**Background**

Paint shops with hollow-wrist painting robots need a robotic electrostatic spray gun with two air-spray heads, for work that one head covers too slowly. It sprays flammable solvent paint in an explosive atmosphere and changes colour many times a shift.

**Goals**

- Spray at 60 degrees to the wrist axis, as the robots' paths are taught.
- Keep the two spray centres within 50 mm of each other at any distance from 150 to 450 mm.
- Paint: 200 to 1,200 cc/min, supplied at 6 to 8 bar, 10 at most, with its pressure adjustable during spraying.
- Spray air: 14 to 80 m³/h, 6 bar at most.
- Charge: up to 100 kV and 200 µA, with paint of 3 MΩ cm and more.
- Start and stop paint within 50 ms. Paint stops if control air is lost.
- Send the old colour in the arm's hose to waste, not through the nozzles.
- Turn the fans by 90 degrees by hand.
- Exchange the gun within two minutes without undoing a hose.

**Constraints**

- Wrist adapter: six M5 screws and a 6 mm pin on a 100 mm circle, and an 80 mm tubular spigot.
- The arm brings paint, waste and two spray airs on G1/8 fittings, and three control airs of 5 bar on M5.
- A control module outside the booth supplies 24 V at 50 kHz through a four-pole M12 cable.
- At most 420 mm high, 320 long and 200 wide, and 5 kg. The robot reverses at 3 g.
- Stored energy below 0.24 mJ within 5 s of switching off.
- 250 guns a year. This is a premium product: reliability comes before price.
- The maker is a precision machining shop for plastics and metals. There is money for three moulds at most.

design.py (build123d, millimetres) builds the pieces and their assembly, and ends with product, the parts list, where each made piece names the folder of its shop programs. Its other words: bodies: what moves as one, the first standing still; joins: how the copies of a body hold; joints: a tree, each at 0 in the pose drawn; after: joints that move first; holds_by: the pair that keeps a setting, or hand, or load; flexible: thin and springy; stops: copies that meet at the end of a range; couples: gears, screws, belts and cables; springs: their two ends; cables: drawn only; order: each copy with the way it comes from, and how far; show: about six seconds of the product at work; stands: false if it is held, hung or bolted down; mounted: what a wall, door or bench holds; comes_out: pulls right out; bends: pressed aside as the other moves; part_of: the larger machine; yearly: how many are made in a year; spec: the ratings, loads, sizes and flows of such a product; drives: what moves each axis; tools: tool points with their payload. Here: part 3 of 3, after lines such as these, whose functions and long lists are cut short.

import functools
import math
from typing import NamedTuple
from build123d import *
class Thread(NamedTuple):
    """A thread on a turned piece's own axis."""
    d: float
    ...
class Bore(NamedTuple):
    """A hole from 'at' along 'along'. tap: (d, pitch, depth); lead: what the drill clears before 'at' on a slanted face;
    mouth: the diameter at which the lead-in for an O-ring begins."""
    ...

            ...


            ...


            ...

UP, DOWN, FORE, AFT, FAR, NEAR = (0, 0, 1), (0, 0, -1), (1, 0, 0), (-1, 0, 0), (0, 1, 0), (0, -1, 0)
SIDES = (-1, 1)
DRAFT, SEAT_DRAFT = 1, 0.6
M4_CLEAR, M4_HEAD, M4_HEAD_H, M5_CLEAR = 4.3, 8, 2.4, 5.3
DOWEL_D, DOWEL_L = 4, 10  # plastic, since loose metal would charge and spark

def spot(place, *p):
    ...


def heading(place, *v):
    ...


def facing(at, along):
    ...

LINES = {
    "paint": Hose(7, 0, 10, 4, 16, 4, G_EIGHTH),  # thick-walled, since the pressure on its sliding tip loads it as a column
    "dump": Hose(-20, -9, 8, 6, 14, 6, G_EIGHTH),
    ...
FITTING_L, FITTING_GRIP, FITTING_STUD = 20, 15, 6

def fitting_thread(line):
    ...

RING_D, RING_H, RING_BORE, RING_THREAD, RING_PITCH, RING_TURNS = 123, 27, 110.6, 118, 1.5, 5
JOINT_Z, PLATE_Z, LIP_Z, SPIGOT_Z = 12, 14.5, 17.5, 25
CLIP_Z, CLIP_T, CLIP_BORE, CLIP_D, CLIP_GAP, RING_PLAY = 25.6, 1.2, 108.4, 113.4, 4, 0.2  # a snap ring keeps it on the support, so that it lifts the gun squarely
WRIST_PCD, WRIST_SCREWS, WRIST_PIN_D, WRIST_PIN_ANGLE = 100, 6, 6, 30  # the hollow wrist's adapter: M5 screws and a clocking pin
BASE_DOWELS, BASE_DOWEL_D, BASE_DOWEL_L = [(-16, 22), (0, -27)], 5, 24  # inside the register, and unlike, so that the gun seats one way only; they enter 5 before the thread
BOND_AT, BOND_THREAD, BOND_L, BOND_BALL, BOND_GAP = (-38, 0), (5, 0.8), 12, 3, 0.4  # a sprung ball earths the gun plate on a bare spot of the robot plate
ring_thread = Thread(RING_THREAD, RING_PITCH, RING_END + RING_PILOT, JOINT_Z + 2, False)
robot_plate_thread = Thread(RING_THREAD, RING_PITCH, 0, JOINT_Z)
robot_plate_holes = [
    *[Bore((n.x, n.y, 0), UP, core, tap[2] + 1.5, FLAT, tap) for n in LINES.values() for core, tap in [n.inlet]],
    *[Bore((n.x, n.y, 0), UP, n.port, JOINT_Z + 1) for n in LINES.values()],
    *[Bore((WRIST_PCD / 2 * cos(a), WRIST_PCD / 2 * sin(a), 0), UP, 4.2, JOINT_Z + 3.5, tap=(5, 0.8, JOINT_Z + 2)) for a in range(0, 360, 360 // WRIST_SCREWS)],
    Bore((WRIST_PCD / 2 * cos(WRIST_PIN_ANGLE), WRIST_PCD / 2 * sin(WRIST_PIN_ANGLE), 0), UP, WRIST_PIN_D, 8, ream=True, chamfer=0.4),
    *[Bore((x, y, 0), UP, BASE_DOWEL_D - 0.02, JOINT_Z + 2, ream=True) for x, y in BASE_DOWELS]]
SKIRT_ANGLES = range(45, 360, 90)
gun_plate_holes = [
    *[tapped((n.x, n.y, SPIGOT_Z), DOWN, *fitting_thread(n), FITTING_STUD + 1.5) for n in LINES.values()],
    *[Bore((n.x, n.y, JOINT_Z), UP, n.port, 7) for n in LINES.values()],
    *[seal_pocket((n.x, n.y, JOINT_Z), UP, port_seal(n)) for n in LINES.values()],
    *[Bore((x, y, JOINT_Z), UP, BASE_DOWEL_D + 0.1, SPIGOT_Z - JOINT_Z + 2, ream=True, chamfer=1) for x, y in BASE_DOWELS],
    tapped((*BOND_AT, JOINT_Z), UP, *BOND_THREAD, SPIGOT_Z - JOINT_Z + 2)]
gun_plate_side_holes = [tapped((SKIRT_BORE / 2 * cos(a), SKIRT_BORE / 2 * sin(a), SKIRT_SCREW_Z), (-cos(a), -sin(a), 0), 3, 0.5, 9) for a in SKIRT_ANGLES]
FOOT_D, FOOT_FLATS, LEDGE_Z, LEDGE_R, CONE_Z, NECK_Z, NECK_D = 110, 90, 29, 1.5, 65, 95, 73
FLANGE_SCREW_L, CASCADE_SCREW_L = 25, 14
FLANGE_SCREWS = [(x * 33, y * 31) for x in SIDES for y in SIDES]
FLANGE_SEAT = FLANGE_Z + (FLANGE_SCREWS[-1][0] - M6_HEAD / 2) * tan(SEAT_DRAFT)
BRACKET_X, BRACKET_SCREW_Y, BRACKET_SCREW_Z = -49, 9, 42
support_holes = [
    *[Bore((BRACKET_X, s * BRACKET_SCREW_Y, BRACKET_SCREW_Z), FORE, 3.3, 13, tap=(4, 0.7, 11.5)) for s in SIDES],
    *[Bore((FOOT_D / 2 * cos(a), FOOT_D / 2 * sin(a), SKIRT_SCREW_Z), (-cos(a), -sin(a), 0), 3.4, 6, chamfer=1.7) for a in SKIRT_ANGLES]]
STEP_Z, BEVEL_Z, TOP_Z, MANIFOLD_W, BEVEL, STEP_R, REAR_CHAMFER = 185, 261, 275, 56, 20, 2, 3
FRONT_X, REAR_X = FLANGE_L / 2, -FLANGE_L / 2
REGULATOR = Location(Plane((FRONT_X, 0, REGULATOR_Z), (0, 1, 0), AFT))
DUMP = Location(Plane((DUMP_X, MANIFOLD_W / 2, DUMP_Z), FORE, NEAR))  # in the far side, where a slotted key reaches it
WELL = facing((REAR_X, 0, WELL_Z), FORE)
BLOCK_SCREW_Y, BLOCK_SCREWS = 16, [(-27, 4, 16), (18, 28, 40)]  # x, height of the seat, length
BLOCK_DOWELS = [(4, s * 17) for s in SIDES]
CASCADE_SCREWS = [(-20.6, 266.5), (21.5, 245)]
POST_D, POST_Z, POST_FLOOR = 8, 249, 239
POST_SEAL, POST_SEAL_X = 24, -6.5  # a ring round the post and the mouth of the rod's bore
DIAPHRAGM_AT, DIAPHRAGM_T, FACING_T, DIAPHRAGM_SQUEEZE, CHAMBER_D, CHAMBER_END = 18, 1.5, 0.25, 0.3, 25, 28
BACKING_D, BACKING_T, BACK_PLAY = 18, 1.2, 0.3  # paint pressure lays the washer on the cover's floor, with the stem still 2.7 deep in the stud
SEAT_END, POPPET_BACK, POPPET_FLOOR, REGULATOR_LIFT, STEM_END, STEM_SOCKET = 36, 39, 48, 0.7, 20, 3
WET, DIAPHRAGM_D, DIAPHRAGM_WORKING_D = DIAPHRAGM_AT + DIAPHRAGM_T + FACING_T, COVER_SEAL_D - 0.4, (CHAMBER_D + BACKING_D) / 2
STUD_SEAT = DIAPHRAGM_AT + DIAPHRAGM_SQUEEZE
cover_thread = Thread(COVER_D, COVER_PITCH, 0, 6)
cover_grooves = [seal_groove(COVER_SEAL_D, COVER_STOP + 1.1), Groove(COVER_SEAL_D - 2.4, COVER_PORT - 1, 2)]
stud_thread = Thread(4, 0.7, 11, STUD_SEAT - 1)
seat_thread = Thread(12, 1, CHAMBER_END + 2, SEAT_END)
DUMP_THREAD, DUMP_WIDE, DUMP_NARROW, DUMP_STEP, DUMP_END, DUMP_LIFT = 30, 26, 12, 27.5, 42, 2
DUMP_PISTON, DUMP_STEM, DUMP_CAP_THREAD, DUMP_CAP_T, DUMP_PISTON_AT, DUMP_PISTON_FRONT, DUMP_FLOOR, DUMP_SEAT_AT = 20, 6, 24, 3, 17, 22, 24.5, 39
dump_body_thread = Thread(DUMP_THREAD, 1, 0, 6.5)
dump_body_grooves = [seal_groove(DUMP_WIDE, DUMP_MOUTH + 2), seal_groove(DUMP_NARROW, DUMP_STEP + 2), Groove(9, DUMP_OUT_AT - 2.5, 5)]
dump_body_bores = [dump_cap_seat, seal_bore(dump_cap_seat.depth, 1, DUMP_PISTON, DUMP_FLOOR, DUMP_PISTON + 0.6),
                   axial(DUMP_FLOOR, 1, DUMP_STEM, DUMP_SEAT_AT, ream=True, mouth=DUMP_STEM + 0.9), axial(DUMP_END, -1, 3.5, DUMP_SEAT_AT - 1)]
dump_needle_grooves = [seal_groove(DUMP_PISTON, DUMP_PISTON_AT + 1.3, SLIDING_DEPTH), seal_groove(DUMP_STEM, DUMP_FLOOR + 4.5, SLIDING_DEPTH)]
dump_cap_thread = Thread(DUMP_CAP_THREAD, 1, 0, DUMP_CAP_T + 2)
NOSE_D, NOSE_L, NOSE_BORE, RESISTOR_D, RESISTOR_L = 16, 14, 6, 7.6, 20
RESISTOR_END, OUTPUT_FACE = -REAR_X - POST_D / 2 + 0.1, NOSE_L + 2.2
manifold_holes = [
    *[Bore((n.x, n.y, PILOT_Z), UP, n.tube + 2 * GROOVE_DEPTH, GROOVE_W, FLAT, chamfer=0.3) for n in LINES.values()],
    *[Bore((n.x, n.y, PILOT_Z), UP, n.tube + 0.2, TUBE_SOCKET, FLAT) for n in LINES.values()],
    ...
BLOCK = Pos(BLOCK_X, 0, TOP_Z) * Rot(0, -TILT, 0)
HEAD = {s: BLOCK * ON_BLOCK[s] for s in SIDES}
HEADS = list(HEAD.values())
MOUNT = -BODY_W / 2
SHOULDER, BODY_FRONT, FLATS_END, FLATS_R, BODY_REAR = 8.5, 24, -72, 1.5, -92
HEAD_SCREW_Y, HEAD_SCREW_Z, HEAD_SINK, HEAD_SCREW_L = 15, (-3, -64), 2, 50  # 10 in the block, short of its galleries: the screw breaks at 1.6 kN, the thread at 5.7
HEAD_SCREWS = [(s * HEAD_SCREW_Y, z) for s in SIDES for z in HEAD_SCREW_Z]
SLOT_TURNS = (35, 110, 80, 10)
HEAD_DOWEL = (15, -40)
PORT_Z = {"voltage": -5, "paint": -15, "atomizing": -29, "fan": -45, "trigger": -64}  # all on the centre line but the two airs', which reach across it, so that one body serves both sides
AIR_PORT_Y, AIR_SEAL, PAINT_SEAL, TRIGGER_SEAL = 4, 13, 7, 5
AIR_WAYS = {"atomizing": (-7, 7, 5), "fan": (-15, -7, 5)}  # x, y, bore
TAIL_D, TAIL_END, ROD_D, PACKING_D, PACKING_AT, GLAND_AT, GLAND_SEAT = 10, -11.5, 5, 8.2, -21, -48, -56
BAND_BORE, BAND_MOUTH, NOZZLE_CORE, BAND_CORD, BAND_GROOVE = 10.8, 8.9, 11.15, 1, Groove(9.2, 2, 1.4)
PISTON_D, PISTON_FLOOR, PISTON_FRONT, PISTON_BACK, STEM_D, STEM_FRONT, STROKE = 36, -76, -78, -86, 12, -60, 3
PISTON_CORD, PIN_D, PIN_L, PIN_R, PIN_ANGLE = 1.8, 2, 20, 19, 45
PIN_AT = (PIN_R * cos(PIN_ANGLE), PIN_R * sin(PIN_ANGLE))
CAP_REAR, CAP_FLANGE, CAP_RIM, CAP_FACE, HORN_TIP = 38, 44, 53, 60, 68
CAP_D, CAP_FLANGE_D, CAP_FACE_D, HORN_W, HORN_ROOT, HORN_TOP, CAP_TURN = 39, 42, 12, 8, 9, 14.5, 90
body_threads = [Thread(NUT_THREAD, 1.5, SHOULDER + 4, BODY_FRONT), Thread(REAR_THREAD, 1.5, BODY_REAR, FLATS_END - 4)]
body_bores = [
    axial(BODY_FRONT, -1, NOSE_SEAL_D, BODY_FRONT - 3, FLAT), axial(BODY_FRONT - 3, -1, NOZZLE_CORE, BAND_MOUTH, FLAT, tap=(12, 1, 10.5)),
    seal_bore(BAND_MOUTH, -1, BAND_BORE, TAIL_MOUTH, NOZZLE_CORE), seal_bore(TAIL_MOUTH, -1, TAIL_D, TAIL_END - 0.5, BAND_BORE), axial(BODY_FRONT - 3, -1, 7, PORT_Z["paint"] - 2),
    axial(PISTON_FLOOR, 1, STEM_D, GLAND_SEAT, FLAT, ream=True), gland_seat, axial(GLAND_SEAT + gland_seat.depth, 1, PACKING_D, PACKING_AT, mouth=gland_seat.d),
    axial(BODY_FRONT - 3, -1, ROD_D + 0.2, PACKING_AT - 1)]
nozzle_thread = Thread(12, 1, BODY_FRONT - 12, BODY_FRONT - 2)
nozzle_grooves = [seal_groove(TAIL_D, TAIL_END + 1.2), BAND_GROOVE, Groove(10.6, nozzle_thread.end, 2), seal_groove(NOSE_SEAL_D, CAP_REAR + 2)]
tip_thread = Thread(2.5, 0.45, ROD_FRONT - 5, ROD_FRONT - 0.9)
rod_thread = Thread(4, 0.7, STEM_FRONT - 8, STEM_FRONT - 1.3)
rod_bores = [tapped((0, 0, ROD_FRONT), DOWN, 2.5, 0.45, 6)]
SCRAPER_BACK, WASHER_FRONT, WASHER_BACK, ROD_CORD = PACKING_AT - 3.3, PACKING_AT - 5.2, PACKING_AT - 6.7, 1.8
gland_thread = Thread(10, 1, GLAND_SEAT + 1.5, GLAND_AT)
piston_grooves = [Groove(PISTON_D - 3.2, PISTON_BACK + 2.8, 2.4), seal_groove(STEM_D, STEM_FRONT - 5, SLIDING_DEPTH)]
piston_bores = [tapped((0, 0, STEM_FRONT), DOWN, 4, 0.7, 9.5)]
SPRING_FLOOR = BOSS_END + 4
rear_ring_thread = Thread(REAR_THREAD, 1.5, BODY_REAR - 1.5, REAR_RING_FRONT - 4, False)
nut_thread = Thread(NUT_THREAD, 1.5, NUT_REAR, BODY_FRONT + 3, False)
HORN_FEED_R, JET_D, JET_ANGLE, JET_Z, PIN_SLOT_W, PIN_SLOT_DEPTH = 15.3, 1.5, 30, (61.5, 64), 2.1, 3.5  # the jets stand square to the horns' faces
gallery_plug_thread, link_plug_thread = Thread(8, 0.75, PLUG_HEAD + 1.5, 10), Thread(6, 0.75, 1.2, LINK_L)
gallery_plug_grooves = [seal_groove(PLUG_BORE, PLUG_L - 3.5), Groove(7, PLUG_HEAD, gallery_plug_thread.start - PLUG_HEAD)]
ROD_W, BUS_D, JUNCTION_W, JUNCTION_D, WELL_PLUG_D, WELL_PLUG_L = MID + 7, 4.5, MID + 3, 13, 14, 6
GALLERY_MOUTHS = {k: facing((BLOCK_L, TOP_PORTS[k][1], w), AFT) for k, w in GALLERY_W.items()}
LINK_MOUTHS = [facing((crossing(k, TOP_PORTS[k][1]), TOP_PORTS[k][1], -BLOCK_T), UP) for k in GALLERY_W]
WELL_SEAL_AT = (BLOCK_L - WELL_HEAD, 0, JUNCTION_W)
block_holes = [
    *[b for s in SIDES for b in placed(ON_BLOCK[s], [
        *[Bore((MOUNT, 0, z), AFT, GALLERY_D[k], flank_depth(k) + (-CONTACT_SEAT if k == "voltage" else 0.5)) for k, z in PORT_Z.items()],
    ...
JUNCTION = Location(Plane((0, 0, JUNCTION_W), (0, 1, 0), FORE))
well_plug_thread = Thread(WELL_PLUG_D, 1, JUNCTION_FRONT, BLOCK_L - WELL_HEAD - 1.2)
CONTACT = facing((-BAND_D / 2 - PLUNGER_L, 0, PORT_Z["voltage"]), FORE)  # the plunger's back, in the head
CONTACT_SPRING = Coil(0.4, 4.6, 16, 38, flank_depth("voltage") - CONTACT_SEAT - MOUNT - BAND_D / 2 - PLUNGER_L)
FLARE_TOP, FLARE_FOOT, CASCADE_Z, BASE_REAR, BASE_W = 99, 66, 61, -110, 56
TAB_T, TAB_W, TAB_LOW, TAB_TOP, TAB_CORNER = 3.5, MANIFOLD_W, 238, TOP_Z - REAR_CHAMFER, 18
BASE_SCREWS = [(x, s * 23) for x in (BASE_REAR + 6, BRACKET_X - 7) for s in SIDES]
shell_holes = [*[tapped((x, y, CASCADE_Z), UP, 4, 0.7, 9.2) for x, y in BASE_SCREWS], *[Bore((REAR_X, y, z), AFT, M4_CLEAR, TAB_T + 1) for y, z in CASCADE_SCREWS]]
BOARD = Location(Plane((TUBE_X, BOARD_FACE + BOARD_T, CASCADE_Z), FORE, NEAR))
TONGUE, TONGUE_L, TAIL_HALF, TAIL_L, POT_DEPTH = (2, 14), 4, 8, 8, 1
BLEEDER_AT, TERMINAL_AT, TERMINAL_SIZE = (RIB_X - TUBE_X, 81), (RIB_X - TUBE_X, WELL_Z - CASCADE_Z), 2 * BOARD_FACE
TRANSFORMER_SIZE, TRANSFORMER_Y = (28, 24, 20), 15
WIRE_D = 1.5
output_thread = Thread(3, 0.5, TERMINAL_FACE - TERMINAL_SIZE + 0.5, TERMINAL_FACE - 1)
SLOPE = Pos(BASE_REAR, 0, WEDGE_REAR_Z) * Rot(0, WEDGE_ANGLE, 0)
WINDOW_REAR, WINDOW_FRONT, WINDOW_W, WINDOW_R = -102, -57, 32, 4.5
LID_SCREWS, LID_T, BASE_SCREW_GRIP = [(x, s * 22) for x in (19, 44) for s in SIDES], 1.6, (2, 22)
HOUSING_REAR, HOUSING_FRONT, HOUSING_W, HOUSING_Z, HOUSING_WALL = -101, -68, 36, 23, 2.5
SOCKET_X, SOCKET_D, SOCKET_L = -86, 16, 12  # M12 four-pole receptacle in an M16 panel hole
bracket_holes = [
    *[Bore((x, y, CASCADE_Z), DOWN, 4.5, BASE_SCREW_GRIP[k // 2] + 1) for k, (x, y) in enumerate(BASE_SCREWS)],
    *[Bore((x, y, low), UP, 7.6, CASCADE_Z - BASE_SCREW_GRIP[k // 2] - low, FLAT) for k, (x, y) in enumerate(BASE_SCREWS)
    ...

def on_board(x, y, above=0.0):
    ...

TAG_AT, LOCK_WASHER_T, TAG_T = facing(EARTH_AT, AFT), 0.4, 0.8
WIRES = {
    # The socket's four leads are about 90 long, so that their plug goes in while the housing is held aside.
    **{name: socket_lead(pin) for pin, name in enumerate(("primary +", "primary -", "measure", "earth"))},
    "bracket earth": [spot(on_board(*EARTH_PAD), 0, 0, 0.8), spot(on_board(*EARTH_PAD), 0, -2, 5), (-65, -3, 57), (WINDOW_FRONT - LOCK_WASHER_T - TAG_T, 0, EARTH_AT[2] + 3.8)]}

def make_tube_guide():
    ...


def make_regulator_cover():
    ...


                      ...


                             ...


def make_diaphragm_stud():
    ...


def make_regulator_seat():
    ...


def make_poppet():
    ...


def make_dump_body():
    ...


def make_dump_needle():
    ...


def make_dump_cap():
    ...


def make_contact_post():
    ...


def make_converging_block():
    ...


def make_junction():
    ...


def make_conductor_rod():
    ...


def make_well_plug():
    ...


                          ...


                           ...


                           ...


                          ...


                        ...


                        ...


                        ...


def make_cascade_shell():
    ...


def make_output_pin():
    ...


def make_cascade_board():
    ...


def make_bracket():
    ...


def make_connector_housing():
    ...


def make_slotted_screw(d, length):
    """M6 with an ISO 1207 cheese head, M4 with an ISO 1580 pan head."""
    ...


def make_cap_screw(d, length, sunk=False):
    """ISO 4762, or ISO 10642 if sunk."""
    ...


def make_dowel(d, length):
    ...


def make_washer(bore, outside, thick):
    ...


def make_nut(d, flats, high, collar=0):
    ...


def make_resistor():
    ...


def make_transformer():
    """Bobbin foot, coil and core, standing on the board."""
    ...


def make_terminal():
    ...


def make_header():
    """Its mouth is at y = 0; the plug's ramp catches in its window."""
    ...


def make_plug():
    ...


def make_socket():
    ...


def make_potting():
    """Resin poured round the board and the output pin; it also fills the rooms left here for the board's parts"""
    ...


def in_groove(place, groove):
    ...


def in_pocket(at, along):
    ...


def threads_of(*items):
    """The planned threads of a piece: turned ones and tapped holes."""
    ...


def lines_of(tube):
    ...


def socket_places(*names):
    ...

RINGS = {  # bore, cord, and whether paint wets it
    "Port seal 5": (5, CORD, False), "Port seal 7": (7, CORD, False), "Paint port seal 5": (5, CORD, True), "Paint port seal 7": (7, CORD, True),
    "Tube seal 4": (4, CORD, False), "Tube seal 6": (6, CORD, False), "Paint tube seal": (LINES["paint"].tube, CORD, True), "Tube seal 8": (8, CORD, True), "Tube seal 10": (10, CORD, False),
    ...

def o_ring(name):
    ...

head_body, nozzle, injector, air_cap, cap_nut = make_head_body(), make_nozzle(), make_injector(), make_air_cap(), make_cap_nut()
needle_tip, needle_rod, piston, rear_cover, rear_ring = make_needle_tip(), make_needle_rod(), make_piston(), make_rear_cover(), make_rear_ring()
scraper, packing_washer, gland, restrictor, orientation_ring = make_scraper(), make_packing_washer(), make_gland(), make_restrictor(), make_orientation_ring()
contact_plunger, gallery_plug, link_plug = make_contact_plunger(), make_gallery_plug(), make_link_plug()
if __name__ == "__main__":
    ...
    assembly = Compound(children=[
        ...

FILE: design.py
        *[p * o_ring("Tube seal 4") for p in socket_places("regulator pilot")],  # Tube seal 4
        *[p * o_ring("Tube seal 6") for p in socket_places("trigger", "dump pilot")],  # Tube seal 6
        *[p * o_ring("Paint tube seal") for p in socket_places("paint")],  # Paint tube seal
        *[p * o_ring("Tube seal 8") for p in socket_places("dump")],  # Tube seal 8
        *[p * o_ring("Tube seal 10") for p in socket_places("atomizing", "fan")],  # Tube seal 10
        Location() * make_tube_guide(),  # Tube guide-1
        *[facing((x, y, FLANGE_SEAT), DOWN) * make_slotted_screw(6, FLANGE_SCREW_L) for x, y in FLANGE_SCREWS],  # Flange screw
        REGULATOR * make_regulator_cover(),  # Regulator cover-1
        in_groove(REGULATOR, cover_grooves[0]) * o_ring("Cover seal"),  # Cover seal-1
        REGULATOR * Pos(0, 0, DIAPHRAGM_AT) * make_diaphragm(),  # Diaphragm-1
        REGULATOR * Pos(0, 0, WET - FACING_T) * make_diaphragm_facing(),  # Diaphragm facing-1
        REGULATOR * make_diaphragm_stud(),  # Diaphragm stud-1
        REGULATOR * Pos(0, 0, STUD_SEAT - BACKING_T) * make_washer(4.3, BACKING_D, BACKING_T),  # Diaphragm washer-1
        REGULATOR * facing((0, 0, STUD_SEAT - BACKING_T), DOWN) * make_nut(4, 7, 3.2, 5),  # Diaphragm nut-1
        REGULATOR * make_regulator_seat(),  # Regulator seat-1
        REGULATOR * in_pocket((0, 0, CHAMBER_END), UP) * o_ring("Seat seal"),  # Seat seal-1
        REGULATOR * make_poppet(),  # Poppet-1
        REGULATOR * Pos(0, 0, POPPET_BACK) * make_poppet_spring(),  # Poppet spring-1
        DUMP * make_dump_body(),  # Dump body-1
        DUMP * make_dump_needle(),  # Dump needle-1
        DUMP * make_dump_cap(),  # Dump cap-1
        DUMP * Pos(0, 0, DUMP_CAP_T) * make_dump_spring(),  # Dump spring-1
        in_groove(DUMP, dump_body_grooves[0]) * o_ring("Cartridge seal"),  # Cartridge seal-1
        in_groove(DUMP, dump_body_grooves[1]) * o_ring("Dump nose seal"),  # Dump nose seal-1
        in_groove(DUMP, dump_needle_grooves[0]) * o_ring("Dump piston seal"),  # Dump piston seal-1
        in_groove(DUMP, dump_needle_grooves[1]) * o_ring("Dump stem seal"),  # Dump stem seal-1
        in_pocket((POST_SEAL_X, 0, TOP_Z), DOWN) * o_ring("Post seal"),  # Post seal-1
        WELL * in_pocket((0, 0, 0), UP) * o_ring("Nose seal"),  # Nose seal-1
        Location() * make_contact_post(),  # Contact post-1
        Pos(0, 0, POST_FLOOR) * make_post_spring(),  # Post spring-1
        WELL * Pos(0, 0, RESISTOR_END - RESISTOR_L) * make_resistor(),  # Resistor-1
        WELL * Pos(0, 0, OUTPUT_FACE) * make_well_spring(),  # Well spring-1
        BLOCK * make_converging_block(),  # Converging block-1
        *[Pos(x, s * BLOCK_SCREW_Y, TOP_Z + seat) * make_slotted_screw(6, length) for x, seat, length in BLOCK_SCREWS[:1] for s in SIDES],  # Short block screw
        *[Pos(x, s * BLOCK_SCREW_Y, TOP_Z + seat) * make_slotted_screw(6, length) for x, seat, length in BLOCK_SCREWS[1:] for s in SIDES],  # Long block screw
        *[p * Pos(0, 0, -DOWEL_L / 2) * make_dowel(DOWEL_D, DOWEL_L) for p in (*[h * facing((MOUNT, *HEAD_DOWEL), FORE) for h in HEADS], *[Pos(x, y, TOP_Z) for x, y in BLOCK_DOWELS])],  # Dowel
        *[BLOCK * at * gallery_plug for at in GALLERY_MOUTHS.values()],  # Gallery plug
        *[in_groove(BLOCK * at, gallery_plug_grooves[0]) * o_ring("Gallery plug seal") for at in GALLERY_MOUTHS.values()],  # Gallery plug seal
        *[BLOCK * at * link_plug for at in LINK_MOUTHS],  # Link plug
        *[BLOCK * at * in_pocket((0, 0, 0), UP) * o_ring("Link plug seal") for at in LINK_MOUTHS],  # Link plug seal
        BLOCK * JUNCTION * make_junction(),  # Junction-1
        BLOCK * facing((0, 0, ROD_W), FORE) * make_conductor_rod(),  # Conductor rod-1
        BLOCK * JUNCTION * make_well_plug(),  # Well plug-1
        BLOCK * in_pocket(WELL_SEAL_AT, AFT) * o_ring("Well plug seal"),  # Well plug seal-1
        *[h * head_body for h in HEADS],  # Head body
        *[h * facing((-MOUNT - HEAD_SINK, y, z), FORE) * Rot(0, 0, turn) * make_slotted_screw(6, HEAD_SCREW_L) for h in HEADS for (y, z), turn in zip(HEAD_SCREWS, SLOT_TURNS)],  # Head screw
        *[h * in_pocket((MOUNT, math.copysign(AIR_PORT_Y, y), PORT_Z[k]), FORE) * o_ring("Air port seal") for h in HEADS for k, (x, y, d) in AIR_WAYS.items()],  # Air port seal
        *[h * facing((MOUNT, 0, PORT_Z["paint"]), FORE) * restrictor for h in HEADS],  # Restrictor
        *[h * CONTACT * contact_plunger for h in HEADS],  # Contact plunger
        *[h * CONTACT * Pos(0, 0, -CONTACT_SPRING.fitted) * make_contact_spring() for h in HEADS],  # Contact spring
        *[h * nozzle for h in HEADS],  # Nozzle
        *[h * injector for h in HEADS],  # Injector
        *[in_groove(h, nozzle_grooves[0]) * o_ring("Nozzle seal") for h in HEADS],  # Nozzle seal
        *[in_groove(h, BAND_GROOVE) * o_ring("Band seal") for h in HEADS],  # Band seal
        *[in_groove(h, nozzle_grooves[3]) * o_ring("Cap seal") for h in HEADS],  # Cap seal
        *[h * orientation_ring for h in HEADS],  # Orientation ring
        *[h * Pos(*PIN_AT, BODY_FRONT - 3) * make_dowel(PIN_D, PIN_L) for h in HEADS],  # Orientation pin
        *[h * air_cap for h in HEADS],  # Air cap
        *[h * cap_nut for h in HEADS],  # Cap nut
        *[h * needle_tip for h in HEADS],  # Needle tip
        *[h * needle_rod for h in HEADS],  # Needle rod
        *[h * scraper for h in HEADS],  # Scraper
        *[h * Pos(0, 0, (SCRAPER_BACK + WASHER_FRONT) / 2) * o_ring("Needle seal") for h in HEADS],  # Needle seal
        *[h * packing_washer for h in HEADS],  # Packing washer
        *[h * Pos(0, 0, GLAND_AT) * make_packing_spring() for h in HEADS],  # Packing spring
        *[h * gland for h in HEADS],  # Gland
        *[h * piston for h in HEADS],  # Piston
        *[in_groove(h, piston_grooves[0]) * o_ring("Piston seal") for h in HEADS],  # Piston seal
        *[in_groove(h, piston_grooves[1]) * o_ring("Stem seal") for h in HEADS],  # Stem seal
        *[h * Pos(0, 0, SPRING_FLOOR) * make_return_spring() for h in HEADS],  # Return spring
        *[h * rear_cover for h in HEADS],  # Rear cover
        *[h * rear_ring for h in HEADS],  # Rear ring
        Location() * make_cascade_shell(),  # Cascade shell-1
        WELL * make_output_pin(),  # Output pin-1
        BOARD * make_cascade_board(),  # Cascade board-1
        on_board(0, TRANSFORMER_Y) * make_transformer(),  # Transformer-1
        on_board(*TERMINAL_AT) * make_terminal(),  # Output terminal-1
        on_board(0, -TAIL_L) * make_header(),  # Header-1
        on_board(0, -TAIL_L) * make_plug(),  # Plug-1
        Location() * make_potting(),  # Potting-1
        *[facing((REAR_X - TAB_T + (abs(y) - M4_HEAD / 2) * tan(SEAT_DRAFT), y, z), AFT) * make_slotted_screw(4, CASCADE_SCREW_L) for y, z in CASCADE_SCREWS],  # Cascade screw
        Location() * make_bracket(),  # Bracket-1
        *[facing((x, y, CASCADE_Z - BASE_SCREW_GRIP[0]), DOWN) * make_cap_screw(4, 10) for x, y in BASE_SCREWS[:2]],  # Short foot screw
        *[facing((x, y, CASCADE_Z - BASE_SCREW_GRIP[1]), DOWN) * make_cap_screw(4, 30) for x, y in BASE_SCREWS[2:]],  # Long foot screw
        *[facing((WINDOW_FRONT, s * BRACKET_SCREW_Y, BRACKET_SCREW_Z), AFT) * make_cap_screw(4, 16) for s in SIDES],  # Bracket screw
        TAG_AT * make_washer(3.2, 6, LOCK_WASHER_T),  # Earth washer-1
        TAG_AT * Pos(0, 0, LOCK_WASHER_T) * make_washer(3.2, 7.5, TAG_T),  # Earth tag-1
        TAG_AT * Pos(0, 0, LOCK_WASHER_T + TAG_T) * make_cap_screw(3, 8),  # Earth screw-1
        Location() * make_connector_housing(),  # Connector housing-1
        *[SLOPE * facing((x, y, -LID_T), DOWN) * make_cap_screw(3, 8) for x, y in LID_SCREWS],  # Housing screw
        Pos(SOCKET_X, 0, HOUSING_Z) * make_socket(),  # Socket-1
        Pos(SOCKET_X, 0, HOUSING_Z + HOUSING_WALL) * make_nut(SOCKET_D, 19, 3),  # Socket nut-1
    ])

POM, STEEL, ALU, BRASS, SPRING_WIRE = "acetal (POM)", "stainless steel 316", "aluminium 6061-T6", "brass C360", "stainless steel 304"
BLACK, WHITE = "#141416 plastic", "#f2f0ea plastic"


def made(name, material, finish, *threads, **more):
    listed = threads_of(*threads)
    return {name: {"folder": name.lower().replace(" ", "_"), "material": material, "finish": finish, **({"threads": listed} if listed else {}), **more}}


def seal(bore, cord, wetted):
    """Ketones, esters and xylene swell FKM, so what paint wets is perfluorinated."""
    return {"bought": f"ORING {bore}x{cord}", "material": "rubber FFKM" if wetted else "rubber FKM", "finish": "black rubber"}


def plastic_screw(d, pitch, length, kind="cheese head screw ISO 1207"):
    return {"bought": f"slotted {kind} M{d}x{length}, glass-filled nylon", "material": "PA6-GF30", "finish": WHITE,
            "threads": threads_of(Thread(d, pitch, -length, 0))}


def steel_screw(size):
    return {"bought": size, "material": "stainless steel 304", "finish": "stainless steel"}


def push_in(tube):
    d, pitch = fitting_thread(lines_of(tube)[0])
    return {"bought": f"push-in fitting M{d}x{pitch} for {tube} mm tube, sealed stud, inner hexagon, PVDF, 16 bar", "material": "PVDF", "grams": tube / 2, "finish": "grey plastic",
            "threads": threads_of(Thread(d, pitch, -FITTING_STUD, 0))}


def copies(name, *numbers):
    return [f"{name}-{k}" for k in numbers]


def put(names, way, travel):
    return {"put": [names] if isinstance(names, str) else names, "from": list(way), "travel": travel}


def sealed(plug, ring, way, travel):
    """A plug takes its O-ring over its tip, and then goes in."""
    return [{"group": plug.lower(), "steps": [{"put": [plug]}, put(ring, [-v for v in way], 12)]}, put("@" + plug.lower(), way, travel)]


def copies_in(steps):
    return [c for step in steps for c in (copies_in(step["steps"]) if "steps" in step else step["put"]) if not c.startswith("@")]


def spring(copy, place, fixed, free, body="gun"):
    return {"copy": copy, "from": ["gun", spot(place, 0, 0, fixed)], "to": [body, spot(place, 0, 0, free)]}


HEAD_OF = {1: ("near", HEAD[-1]), 2: ("far", HEAD[1])}
TUBES = {"Paint tube-1": (10, 1), "Pilot tube-1": (6, 1), "Pilot tube-2": (6, 2), "Dump tube-1": (8, 1), "Air tube-1": (10, 2), "Air tube-2": (10, 3),
         "Regulator tube-1": (4, 1)}  # size, and which fitting of that size
PILOT_BAR, AIR_BAR, PAINT_BAR = 5, 6, 10

def head_steps(k):
    name, h = HEAD_OF[k]
    fore, aft, inner = heading(h, *UP), heading(h, *DOWN), heading(h, *AFT)
    return {"group": f"{name} head", "steps": [
        {"put": [f"Head body-{k}"]},
        {"group": f"{name} nozzle", "steps": [{"put": [f"Nozzle-{k}"]}, put(f"Injector-{k}", aft, 80), put(f"Band seal-{k}", aft, 20),
                                              put(f"Nozzle seal-{k}", aft, 10), put(f"Cap seal-{k}", fore, 25)]},
        put(f"@{name} nozzle", fore, 45), put(f"Scraper-{k}", aft, 80), put(f"Needle seal-{k}", aft, 75),
        put(f"Packing washer-{k}", aft, 75), put(f"Packing spring-{k}", aft, 75), put(f"Gland-{k}", aft, 55),
        {"group": f"{name} needle", "steps": [{"put": [f"Piston-{k}"]}, put(f"Piston seal-{k}", aft, 15), put(f"Stem seal-{k}", fore, 10),
                                              put(f"Needle rod-{k}", fore, 15), put(f"Needle tip-{k}", fore, 10)]},
        put(f"@{name} needle", aft, 145), put(f"Return spring-{k}", aft, 30), put(f"Rear cover-{k}", aft, 35), put(f"Rear ring-{k}", aft, 50),
        {"group": f"{name} ring", "steps": [{"put": [f"Orientation ring-{k}"]}, put(f"Orientation pin-{k}", fore, 25)]},
        put(f"@{name} ring", fore, 45), put(f"Air cap-{k}", fore, 30), put(f"Cap nut-{k}", fore, 65),
        put([f"Restrictor-{k}", f"Contact plunger-{k}", f"Port seal 5-{4 + k}", *copies("Air port seal", 2 * k - 1, 2 * k)], inner, 25),
        put([f"Paint port seal 7-{1 + k}", f"Port seal 5-{6 + k}"], inner, 25), put(f"Contact spring-{k}", inner, 25)]}


def mount_head(k):
    name, h = HEAD_OF[k]
    outer = heading(h, *FORE)
    return [head_steps(k), put(f"Dowel-{k}", outer, 12), put(f"@{name} head", outer, 60), put(copies("Head screw", *range(4 * k - 3, 4 * k + 1)), outer, 60)]


def piston_force(bar, bore, stem=0):
    return round(bar / 10 * math.pi / 4 * (bore ** 2 - stem ** 2))


def flow(of, bar, line, out, bore, **valves):
    return {"of": of, "bar": bar, "in": [LINES[line].x, LINES[line].y, 2], "out": list(out), "bore": bore, **valves}


ALONG_BLOCK, UNDER_BLOCK = heading(BLOCK, *FORE), heading(BLOCK, *DOWN)

ORDER = [
    {"put": ["Robot plate-1"]}, put(copies("Base dowel", 1, 2), UP, 20),
    {"group": "gun", "steps": [
        {"put": ["Support-1"]},
        {"group": "gun plate", "steps": [
            {"put": ["Gun plate-1"]}, put([f"Fitting {size}-{k}" for size, k in TUBES.values()], UP, 12), put(list(TUBES), UP, 20),
            put("Earth plunger-1", UP, 15), put([*copies("Port seal 5", 1, 2, 3), *copies("Port seal 7", 1, 2), "Paint port seal 5-1", "Paint port seal 7-1"], DOWN, 5)]},
        put("@gun plate", DOWN, 150),
        *[put(f"Skirt screw-{k + 1}", (cos(a), sin(a), 0), 18) for k, a in enumerate(SKIRT_ANGLES)],
        put("Locking ring-1", UP, 170), put("Retaining ring-1", UP, 150), put("Tube guide-1", UP, 25),
        {"group": "manifold", "steps": [
            {"put": ["Manifold-1"]}, put("Poppet spring-1", FORE, 52), put("Poppet-1", FORE, 52), *sealed("Regulator seat-1", "Seat seal-1", FORE, 40),
            {"group": "diaphragm", "steps": [{"put": ["Diaphragm stud-1"]}, put("Diaphragm facing-1", FORE, 10), put("Diaphragm-1", FORE, 10),
                                             put("Diaphragm washer-1", FORE, 10), put("Diaphragm nut-1", FORE, 10)]},
            put("@diaphragm", FORE, 28),
            {"group": "cover", "steps": [{"put": ["Regulator cover-1"]}, put("Cover seal-1", AFT, 12)]}, put("@cover", FORE, 22),
            put("Paint port seal 5-3", FAR, 45),
            {"group": "dump cartridge", "steps": [
                {"put": ["Dump body-1"]}, put("Cartridge seal-1", NEAR, 30), put("Dump nose seal-1", NEAR, 15),
                {"group": "dump piston", "steps": [{"put": ["Dump needle-1"]}, put("Dump piston seal-1", NEAR, 25), put("Dump stem seal-1", NEAR, 12)]},
                put("@dump piston", FAR, 44), put("Dump spring-1", FAR, 20), put("Dump cap-1", FAR, 10)]},
            put("@dump cartridge", FAR, 45),
            put(["Tube seal 4-1", *copies("Tube seal 6", 1, 2), "Paint tube seal-1", "Tube seal 8-1", *copies("Tube seal 10", 1, 2)], DOWN, 5)]},
        put("@manifold", UP, 30),
        *[{"put": copies("Flange screw", k, k + 2), "path": [[0, 0, -FLANGE_SCREW_L - 2], [0, s * 50, 0]]} for k, s in zip((1, 2), SIDES)],  # their driver leans 9 degrees past the foot
        put(["Post spring-1", *copies("Dowel", 3, 4), "Port seal 5-4", "Paint port seal 5-2", *copies("Port seal 7", 3, 4), "Post seal-1"], UP, 40), put("Contact post-1", UP, 30),
        {"group": "block", "steps": [
            {"put": ["Converging block-1"]},
            *[step for k in (1, 2, 3) for step in (*sealed(f"Link plug-{k}", f"Link plug seal-{k}", UNDER_BLOCK, 10), *sealed(f"Gallery plug-{k}", f"Gallery plug seal-{k}", ALONG_BLOCK, 20))],
            {"group": "conductor", "steps": [{"put": ["Junction-1"]}, put("Conductor rod-1", heading(BLOCK, *AFT), 10)]},
            put("@conductor", ALONG_BLOCK, 125), *sealed("Well plug-1", "Well plug seal-1", ALONG_BLOCK, 10)]},
        put("@block", UP, 20), put(copies("Short block screw", 1, 2) + copies("Long block screw", 1, 2), UP, 50),
        *mount_head(1), *mount_head(2),
        put("Resistor-1", AFT, 48), put("Well spring-1", AFT, 28), put("Nose seal-1", AFT, 5),
        {"group": "cascade", "steps": [
            {"put": ["Cascade shell-1"]},
            {"group": "board", "steps": [{"put": ["Cascade board-1"]}, put(["Transformer-1", "Output terminal-1", "Header-1"], NEAR, 10)]},
            put("@board", DOWN, 210), put("Output pin-1", FORE, 40),
            {"put": ["Potting-1"], "in_place": "poured"}, put("Bracket-1", DOWN, 10),
            put(copies("Short foot screw", 1, 2) + copies("Long foot screw", 1, 2), DOWN, 40), put("Earth washer-1", AFT, 5), put("Earth tag-1", AFT, 5), put("Earth screw-1", AFT, 10)]},
        put("@cascade", AFT, 30), put("Cascade screw-1", AFT, 70), {"put": ["Cascade screw-2"], "path": [[-CASCADE_SCREW_L - 1, 0, 0], [0, 30, 0]]},
        put(copies("Bracket screw", 1, 2), AFT, 20), put("Plug-1", DOWN, 8),
        {"group": "connector", "steps": [{"put": ["Connector housing-1"]}, put("Socket-1", DOWN, 16), put("Socket nut-1", UP, 30)]},
        put("@connector", AFT, 65), put(copies("Housing screw", 1, 2, 3, 4), heading(SLOPE, *DOWN), 12)]},
    put("@gun", UP, 30)]

WRIST = ["Robot plate-1", *copies("Base dowel", 1, 2)]
MOVERS = {
    "locking ring": ["Locking ring-1"],
    **{f"{name} needle": [f"{p}-{k}" for p in ("Piston", "Piston seal", "Stem seal", "Needle rod", "Needle tip")] for k, (name, h) in HEAD_OF.items()},
    **{f"{name} nut": [f"Cap nut-{k}"] for k, (name, h) in HEAD_OF.items()},
    **{f"{name} cap": [f"Air cap-{k}"] for k, (name, h) in HEAD_OF.items()},
    "dump needle": ["Dump needle-1", "Dump piston seal-1", "Dump stem seal-1"],
    "poppet": ["Poppet-1", "Diaphragm stud-1", "Diaphragm washer-1", "Diaphragm nut-1"]}  # its spring keeps the poppet on the floor of the stud's socket

product = {
    "name": "Twin-head robotic electrostatic spray gun",
    "yearly": 250,
    "pieces": {
        **made("Robot plate", ALU, "aluminium", robot_plate_thread, *robot_plate_holes),
        **made("Gun plate", ALU, "aluminium", *gun_plate_holes, *gun_plate_side_holes),
        **made("Locking ring", STEEL, "stainless steel", ring_thread),
        **made("Support", "PA6-GF30", "#2a2b2c plastic", *support_holes),
        **made("Paint tube", "PTFE", WHITE), **made("Dump tube", "PTFE", WHITE), **made("Air tube", "PA6", "blue plastic"),
        **made("Pilot tube", "PA6", "green plastic"), **made("Regulator tube", "PA6", "red plastic"),
        **made("Manifold", POM, BLACK, *manifold_holes), **made("Tube guide", POM, WHITE),
        **made("Regulator cover", POM, BLACK, cover_thread),
        **made("Diaphragm", "rubber FKM", "black rubber"), **made("Diaphragm facing", "PTFE", WHITE, flexible=True),
        **made("Diaphragm stud", STEEL, "stainless steel", stud_thread),
        **made("Regulator seat", POM, WHITE, seat_thread), **made("Poppet", STEEL, "stainless steel"),
        **made("Dump body", POM, BLACK, dump_body_thread, *dump_body_bores), **made("Dump needle", POM, WHITE),
        **made("Dump cap", POM, BLACK, dump_cap_thread), **made("Contact post", BRASS, "brass"),
        **made("Converging block", POM, "#1c1c1e plastic", *block_holes),
        **made("Junction", BRASS, "brass"), **made("Conductor rod", BRASS, "brass"), **made("Well plug", POM, BLACK, well_plug_thread),
        **made("Gallery plug", POM, BLACK, gallery_plug_thread), **made("Link plug", POM, BLACK, link_plug_thread), **made("Contact plunger", BRASS, "brass"),
        **made("Head body", POM, BLACK, *body_threads, *body_bores),
        **made("Nozzle", STEEL, "stainless steel", nozzle_thread), **made("Injector", STEEL, "stainless steel"), **made("Restrictor", STEEL, "stainless steel"),
        **made("Needle tip", STEEL, "stainless steel", tip_thread), **made("Needle rod", POM, WHITE, rod_thread, *rod_bores),
        **made("Scraper", "PTFE", WHITE), **made("Packing washer", STEEL, "stainless steel"), **made("Gland", POM, WHITE, gland_thread),
        **made("Piston", POM, WHITE, *piston_bores), **made("Rear cover", POM, BLACK), **made("Rear ring", POM, BLACK, rear_ring_thread),
        **made("Cap nut", POM, BLACK, nut_thread), **made("Orientation ring", POM, WHITE), **made("Air cap", BRASS, "nickel"),
        **{k: v for name in ("Return", "Packing", "Contact", "Poppet", "Dump", "Well", "Post") for k, v in made(f"{name} spring", SPRING_WIRE, "stainless steel").items()},
        **made("Cascade shell", "bakelite", "#101012 plastic", *shell_holes),
        **made("Output pin", BRASS, "brass", output_thread), **made("Cascade board", "FR4", "green"),
        **made("Bracket", ALU, "aluminium", *bracket_holes), **made("Connector housing", "PA12", BLACK),
        "Base dowel": steel_screw(f"ISO2338 {BASE_DOWEL_D}x{BASE_DOWEL_L}"),
        "Retaining ring": {"bought": f"flat-wire snap ring for a {FOOT_D} mm shaft, {CLIP_T} thick", "material": "stainless steel 304", "finish": "stainless steel", "flexible": True},
        "Earth plunger": {"bought": f"ball spring plunger M{BOND_THREAD[0]}x{BOND_L}, slotted, 0.9 travel, 8 to 14 N, with locking patch", "material": "stainless steel 304",
                          "finish": "stainless steel", "threads": threads_of(Thread(*BOND_THREAD, BOND_GAP, BOND_GAP + BOND_L))},
        # The grooved pins are drawn without their ridges
        "Orientation pin": {"bought": f"grooved pin ISO 8742 {PIN_D}x{PIN_L}", "material": "stainless steel 420", "finish": "stainless steel"},
        "Dowel": {"bought": f"grooved pin {DOWEL_D}x{DOWEL_L}, glass-filled nylon", "material": "PA6-GF30", "finish": WHITE},
        # The steel screws have a locking patch.
        "Skirt screw": steel_screw("ISO10642 M3x12"), "Short foot screw": steel_screw("ISO4762 M4x10"), "Long foot screw": steel_screw("ISO4762 M4x30"),
        "Bracket screw": steel_screw("ISO4762 M4x16"), "Earth screw": steel_screw("ISO4762 M3x8"), "Housing screw": steel_screw("ISO4762 M3x8"),
        "Diaphragm nut": steel_screw("ISO10511 M4"), "Diaphragm washer": steel_screw(f"fender washer 4.3x{BACKING_D}x{BACKING_T}"),
        "Earth washer": steel_screw("serrated lock washer DIN 6798 A3.2"),
        "Flange screw": plastic_screw(6, 1, FLANGE_SCREW_L), "Short block screw": plastic_screw(6, 1, 16), "Long block screw": plastic_screw(6, 1, 40),
        "Head screw": plastic_screw(6, 1, HEAD_SCREW_L), "Cascade screw": plastic_screw(4, 0.7, CASCADE_SCREW_L, "pan head screw ISO 1580"),
        **{f"Fitting {tube}": push_in(tube) for tube in (4, 6, 8, 10)},
        **{name: seal(*ring) for name, ring in RINGS.items()},
        "Resistor": {"bought": "ceramic composition pulse resistor 4.7 Mohm 10 kV 2 W with end caps, 7.6 x 20", "material": "ceramic", "finish": "blue paint", "grams": 3},
        "Transformer": {"bought": "ferrite high-voltage transformer 24 V to 13 kV peak to peak, 50 kHz, 25 W, on pins", "finish": "dark grey plastic", "grams": 40},
        "Output terminal": {"bought": "board screw terminal M3, side entry, 6 x 6 x 6", "material": "brass", "finish": "tin",
                            "threads": threads_of(Bore((TERMINAL_SIZE / 2, 0, TERMINAL_SIZE / 2), AFT, 2.5, TERMINAL_SIZE, tap=(*output_thread[:2], TERMINAL_SIZE)))},
        "Header": {"bought": "header JST S4B-XH-A, four poles, keyed, 250 V 3 A", "material": "PA6", "finish": WHITE},
        "Plug": {"bought": "plug JST XHP-4, crimped to the socket's leads, 250 V 3 A", "material": "PA6", "finish": WHITE},
        "Potting": {"bought": "epoxy potting resin, 25 kV/mm, poured under vacuum", "material": "epoxy", "finish": "#b07a2a plastic", "grams": 190},
        "Earth tag": {"bought": "ring terminal M3", "material": "copper", "finish": "tin"},
        "Socket": {"bought": "M12 four-pole panel socket with leads, keyed, 60 V 4 A, M16x1.5", "finish": "nickel", "grams": 14, "threads": threads_of(Thread(SOCKET_D, 1.5, 0, SOCKET_L))},
        "Socket nut": {"bought": "lock nut M16x1.5", "material": "brass", "finish": "nickel", "threads": threads_of(Thread(SOCKET_D, 1.5, 0, 3, False))}},
    "bodies": {"wrist": WRIST, "gun": [c for c in copies_in(ORDER) if c not in sum(MOVERS.values(), WRIST)], **MOVERS},
    "joins": [
        *[[f"Base dowel-{k}", "Robot plate-1", "press"] for k in (1, 2)],
        *[[f"Dowel-{k}", "Converging block-1", "press"] for k in (1, 2)], *[[f"Dowel-{k}", "Manifold-1", "press"] for k in (3, 4)],
        *[[tube, f"Fitting {size}-{k}", "press"] for tube, (size, k) in TUBES.items()],  # a toothed collet grips each tube
        *[pair for k in (1, 2) for pair in ([f"Injector-{k}", f"Nozzle-{k}", "press"], [f"Orientation pin-{k}", f"Orientation ring-{k}", "press"])],
        ["Conductor rod-1", "Junction-1", "press"], ["Output pin-1", "Cascade shell-1", "glue"],
        *[[part, "Cascade board-1", "solder"] for part in ("Transformer-1", "Output terminal-1", "Header-1")], ["Plug-1", "Header-1", "snap"],
        *[["Potting-1", part, "glue"] for part in ("Cascade shell-1", "Cascade board-1", "Transformer-1")]],
    "joints": [
        {"name": "release", "type": "slide", "on": "wrist", "moves": "gun", "at": [0, 0, JOINT_Z], "axis": UP, "range": [0, RING_TURNS * RING_PITCH], "comes_out": True},
        *[j for k, (name, h) in HEAD_OF.items() for at, fore in [(spot(h, 0, 0, 0), heading(h, *UP))] for j in (
            {"name": f"{name} needle", "type": "slide", "on": "gun", "moves": f"{name} needle", "at": at, "axis": heading(h, *DOWN), "range": [0, STROKE]},
            {"name": f"{name} nut", "type": "screw", "on": "gun", "moves": f"{name} nut", "at": at, "axis": fore, "pitch": nut_thread.pitch, "range": [0, 3960], "comes_out": True},
            {"name": f"{name} cap", "type": "hinge", "on": "gun", "moves": f"{name} cap", "at": at, "axis": fore, "range": [0, CAP_TURN],
             "after": {f"{name} nut": 180}, "holds_by": [f"Cap nut-{k}", f"Air cap-{k}"]})],
        {"name": "dump valve", "type": "slide", "on": "gun", "moves": "dump needle", "at": spot(DUMP, 0, 0, DUMP_PISTON_AT), "axis": FAR, "range": [0, DUMP_LIFT]},
        {"name": "regulator", "type": "slide", "on": "gun", "moves": "poppet", "at": spot(REGULATOR, 0, 0, SEAT_END), "axis": AFT, "range": [0, REGULATOR_LIFT]},
        {"name": "locking ring", "type": "hinge", "on": "gun", "moves": "locking ring", "at": [0, 0, 0], "axis": UP, "range": [0, 360 * RING_TURNS]}],
    # The ring turns between the support's flange and the retaining ring, so it draws the gun down its dowels and lifts it off again.
    "couples": [{"follows": "release", "drive": "locking ring", "ratio": RING_PITCH / 360, "between": ["Locking ring-1", "Robot plate-1"]}],
    "stops": [
        *[s for k, (name, h) in HEAD_OF.items() for s in (
            {"joint": f"{name} needle", "at": 0, "between": [f"Needle tip-{k}", f"Injector-{k}"]},
            {"joint": f"{name} needle", "at": STROKE, "between": [f"Piston-{k}", f"Rear cover-{k}"]},
            {"joint": f"{name} nut", "at": 0, "between": [f"Cap nut-{k}", f"Air cap-{k}"]},
            *[{"joint": f"{name} cap", "at": at, "between": [f"Air cap-{k}", f"Orientation pin-{k}"]} for at in (0, CAP_TURN)])],
        {"joint": "dump valve", "at": 0, "between": ["Dump needle-1", "Dump body-1"]}, {"joint": "dump valve", "at": DUMP_LIFT, "between": ["Dump needle-1", "Dump cap-1"]},
        {"joint": "regulator", "at": 0, "between": ["Poppet-1", "Regulator seat-1"]}, {"joint": "regulator", "at": REGULATOR_LIFT, "between": ["Poppet-1", "Manifold-1"]},
        {"joint": "release", "at": 0, "between": ["Gun plate-1", "Robot plate-1"]}],
    "drives": [
        *[{"joint": f"{name} needle", "by": [f"Head body-{k}", f"Piston-{k}"], "rated": piston_force(PILOT_BAR, PISTON_D, STEM_D),
           "peak": piston_force(AIR_BAR, PISTON_D, STEM_D), "speed": 120} for k, (name, h) in HEAD_OF.items()],
        {"joint": "dump valve", "by": ["Dump body-1", "Dump needle-1"], "rated": piston_force(PILOT_BAR, DUMP_PISTON, DUMP_STEM),
         "peak": piston_force(AIR_BAR, DUMP_PISTON, DUMP_STEM), "speed": 70},
        {"joint": "regulator", "by": ["Regulator cover-1", "Diaphragm stud-1"], "rated": piston_force(PILOT_BAR, DIAPHRAGM_WORKING_D), "peak": piston_force(AIR_BAR, DIAPHRAGM_WORKING_D), "speed": 20}],
    "tools": [{"on": f"Air cap-{k}", "at": spot(h, 0, 0, CAP_FACE), "payload_kg": 0} for k, (name, h) in HEAD_OF.items()],
    "springs": [
        *[s for k, (name, h) in HEAD_OF.items() for s in (
            spring(f"Return spring-{k}", h, SPRING_FLOOR, PISTON_BACK, f"{name} needle"), spring(f"Packing spring-{k}", h, GLAND_AT, WASHER_BACK),
            spring(f"Contact spring-{k}", h * CONTACT, -CONTACT_SPRING.fitted, 0))],
        spring("Dump spring-1", DUMP, DUMP_CAP_T, DUMP_PISTON_AT, "dump needle"), spring("Poppet spring-1", REGULATOR, POPPET_FLOOR, POPPET_BACK, "poppet"),
        spring("Well spring-1", WELL, OUTPUT_FACE, RESISTOR_END - RESISTOR_L), spring("Post spring-1", Location(), POST_FLOOR, POST_Z)],
    "bends": [["Diaphragm-1", "Diaphragm stud-1"], ["Diaphragm-1", "Diaphragm washer-1"], ["Diaphragm facing-1", "Diaphragm stud-1"]],
    # Supply: the control module, outside the booth, gives up to 24 V at 50 kHz and 1.2 A on socket pins 1 and 2, to the transformer's primary, and holds the fuse.
    # The secondary gives up to 13 kV peak to peak to eight stages: 104 kV unloaded, 89 kV at 100 uA and 75 kV at 200 uA; the module keeps it to 100 kV.
    # A spark draws 1.1 mA through 92.7 Mohm: 24 kV on each of the board's four 30 kV rods, 5 kV on the well's resistor.
    # A 10 Gohm bleeder brings the gun under 0.24 mJ about 2 s after switch-off.
    # Pin 4 earths the ladder's foot, through its shunt and a suppressor, and the bracket. Pin 3 carries the shunt's voltage to the module, which trips on overload,
    # on the booth's stop circuit, and when it misses the bleeder's 10 uA. The gun plate is earthed through its plunger, the robot plate and the wrist.
    # High voltage: terminal, output pin, well spring, resistor, post, rod, junction, contact springs, plungers, nozzles. The valves' pilots come from the arm.
    "cables": [{"d": WIRE_D, "finish": "green plastic" if "earth" in name else "white plastic",
                "through": [["gun", list(p), list((Vector(way[min(k + 1, len(way) - 1)]) - Vector(way[max(k - 1, 0)])).normalized())] for k, p in enumerate(way)]}
               for name, way in WIRES.items()],
    "order": ORDER,
    "show": [
        {"move": {"regulator": REGULATOR_LIFT, "near needle": STROKE, "far needle": STROKE}, "seconds": 0.8},
        {"move": {"near needle": 0, "far needle": 0, "dump valve": DUMP_LIFT}, "seconds": 0.7},
        {"move": {"dump valve": 0, "regulator": 0, "near nut": 360, "far nut": 360}, "seconds": 1},
        {"move": {"near cap": CAP_TURN, "far cap": CAP_TURN}, "seconds": 1.2},
        {"move": {"near nut": 0, "far nut": 0}, "seconds": 1},
        {"move": {"regulator": REGULATOR_LIFT, "near needle": STROKE, "far needle": STROKE}, "seconds": 0.7},
        {"move": {"regulator": 0, "near needle": 0, "far needle": 0, "locking ring": 360}, "seconds": 1}],
    "stands": False, "mounted": ["Robot plate-1"], "part_of": "painting robot",
    "spec": {
        "grams": 4000,
        "volts": 24, "watts": 25,  # for solvent paint of 3 Mohm cm and more, whose columns to the earthed base draw about 125 uA
        "mates": [["Robot plate-1", "G1/8"], ["Robot plate-1", "M5"], ["Robot plate-1", f"PCD {WRIST_PCD}"]],
        "loads": [{"in": "Paint tube-1", "bar": PAINT_BAR}, {"in": "Air tube-1", "bar": AIR_BAR},
                  {"on": "Converging block-1", "newtons": 60, "way": [0, 1, 0]}],  # the robot's reversals at 3 g
        "flows": [
            *[f for name, h in HEAD_OF.values() for f in (
                flow("paint", PAINT_BAR, "paint", spot(h, 0, 0, CAP_FACE - 8), 1.2, open={"regulator": REGULATOR_LIFT, f"{name} needle": STROKE},
                     shut={"regulator": REGULATOR_LIFT, f"{name} needle": 0}),
                flow("air", AIR_BAR, "atomizing", spot(h, 0, 4.5, CAP_FACE - 3), 2), flow("air", AIR_BAR, "fan", spot(h, HORN_FEED_R, 0, JET_Z[0]), 2))],
            flow("paint", PAINT_BAR, "paint", (LINES["dump"].x, LINES["dump"].y, 2), 1.5, open={"regulator": REGULATOR_LIFT, "dump valve": DUMP_LIFT},
                 shut={"regulator": REGULATOR_LIFT, "dump valve": 0})]},
}
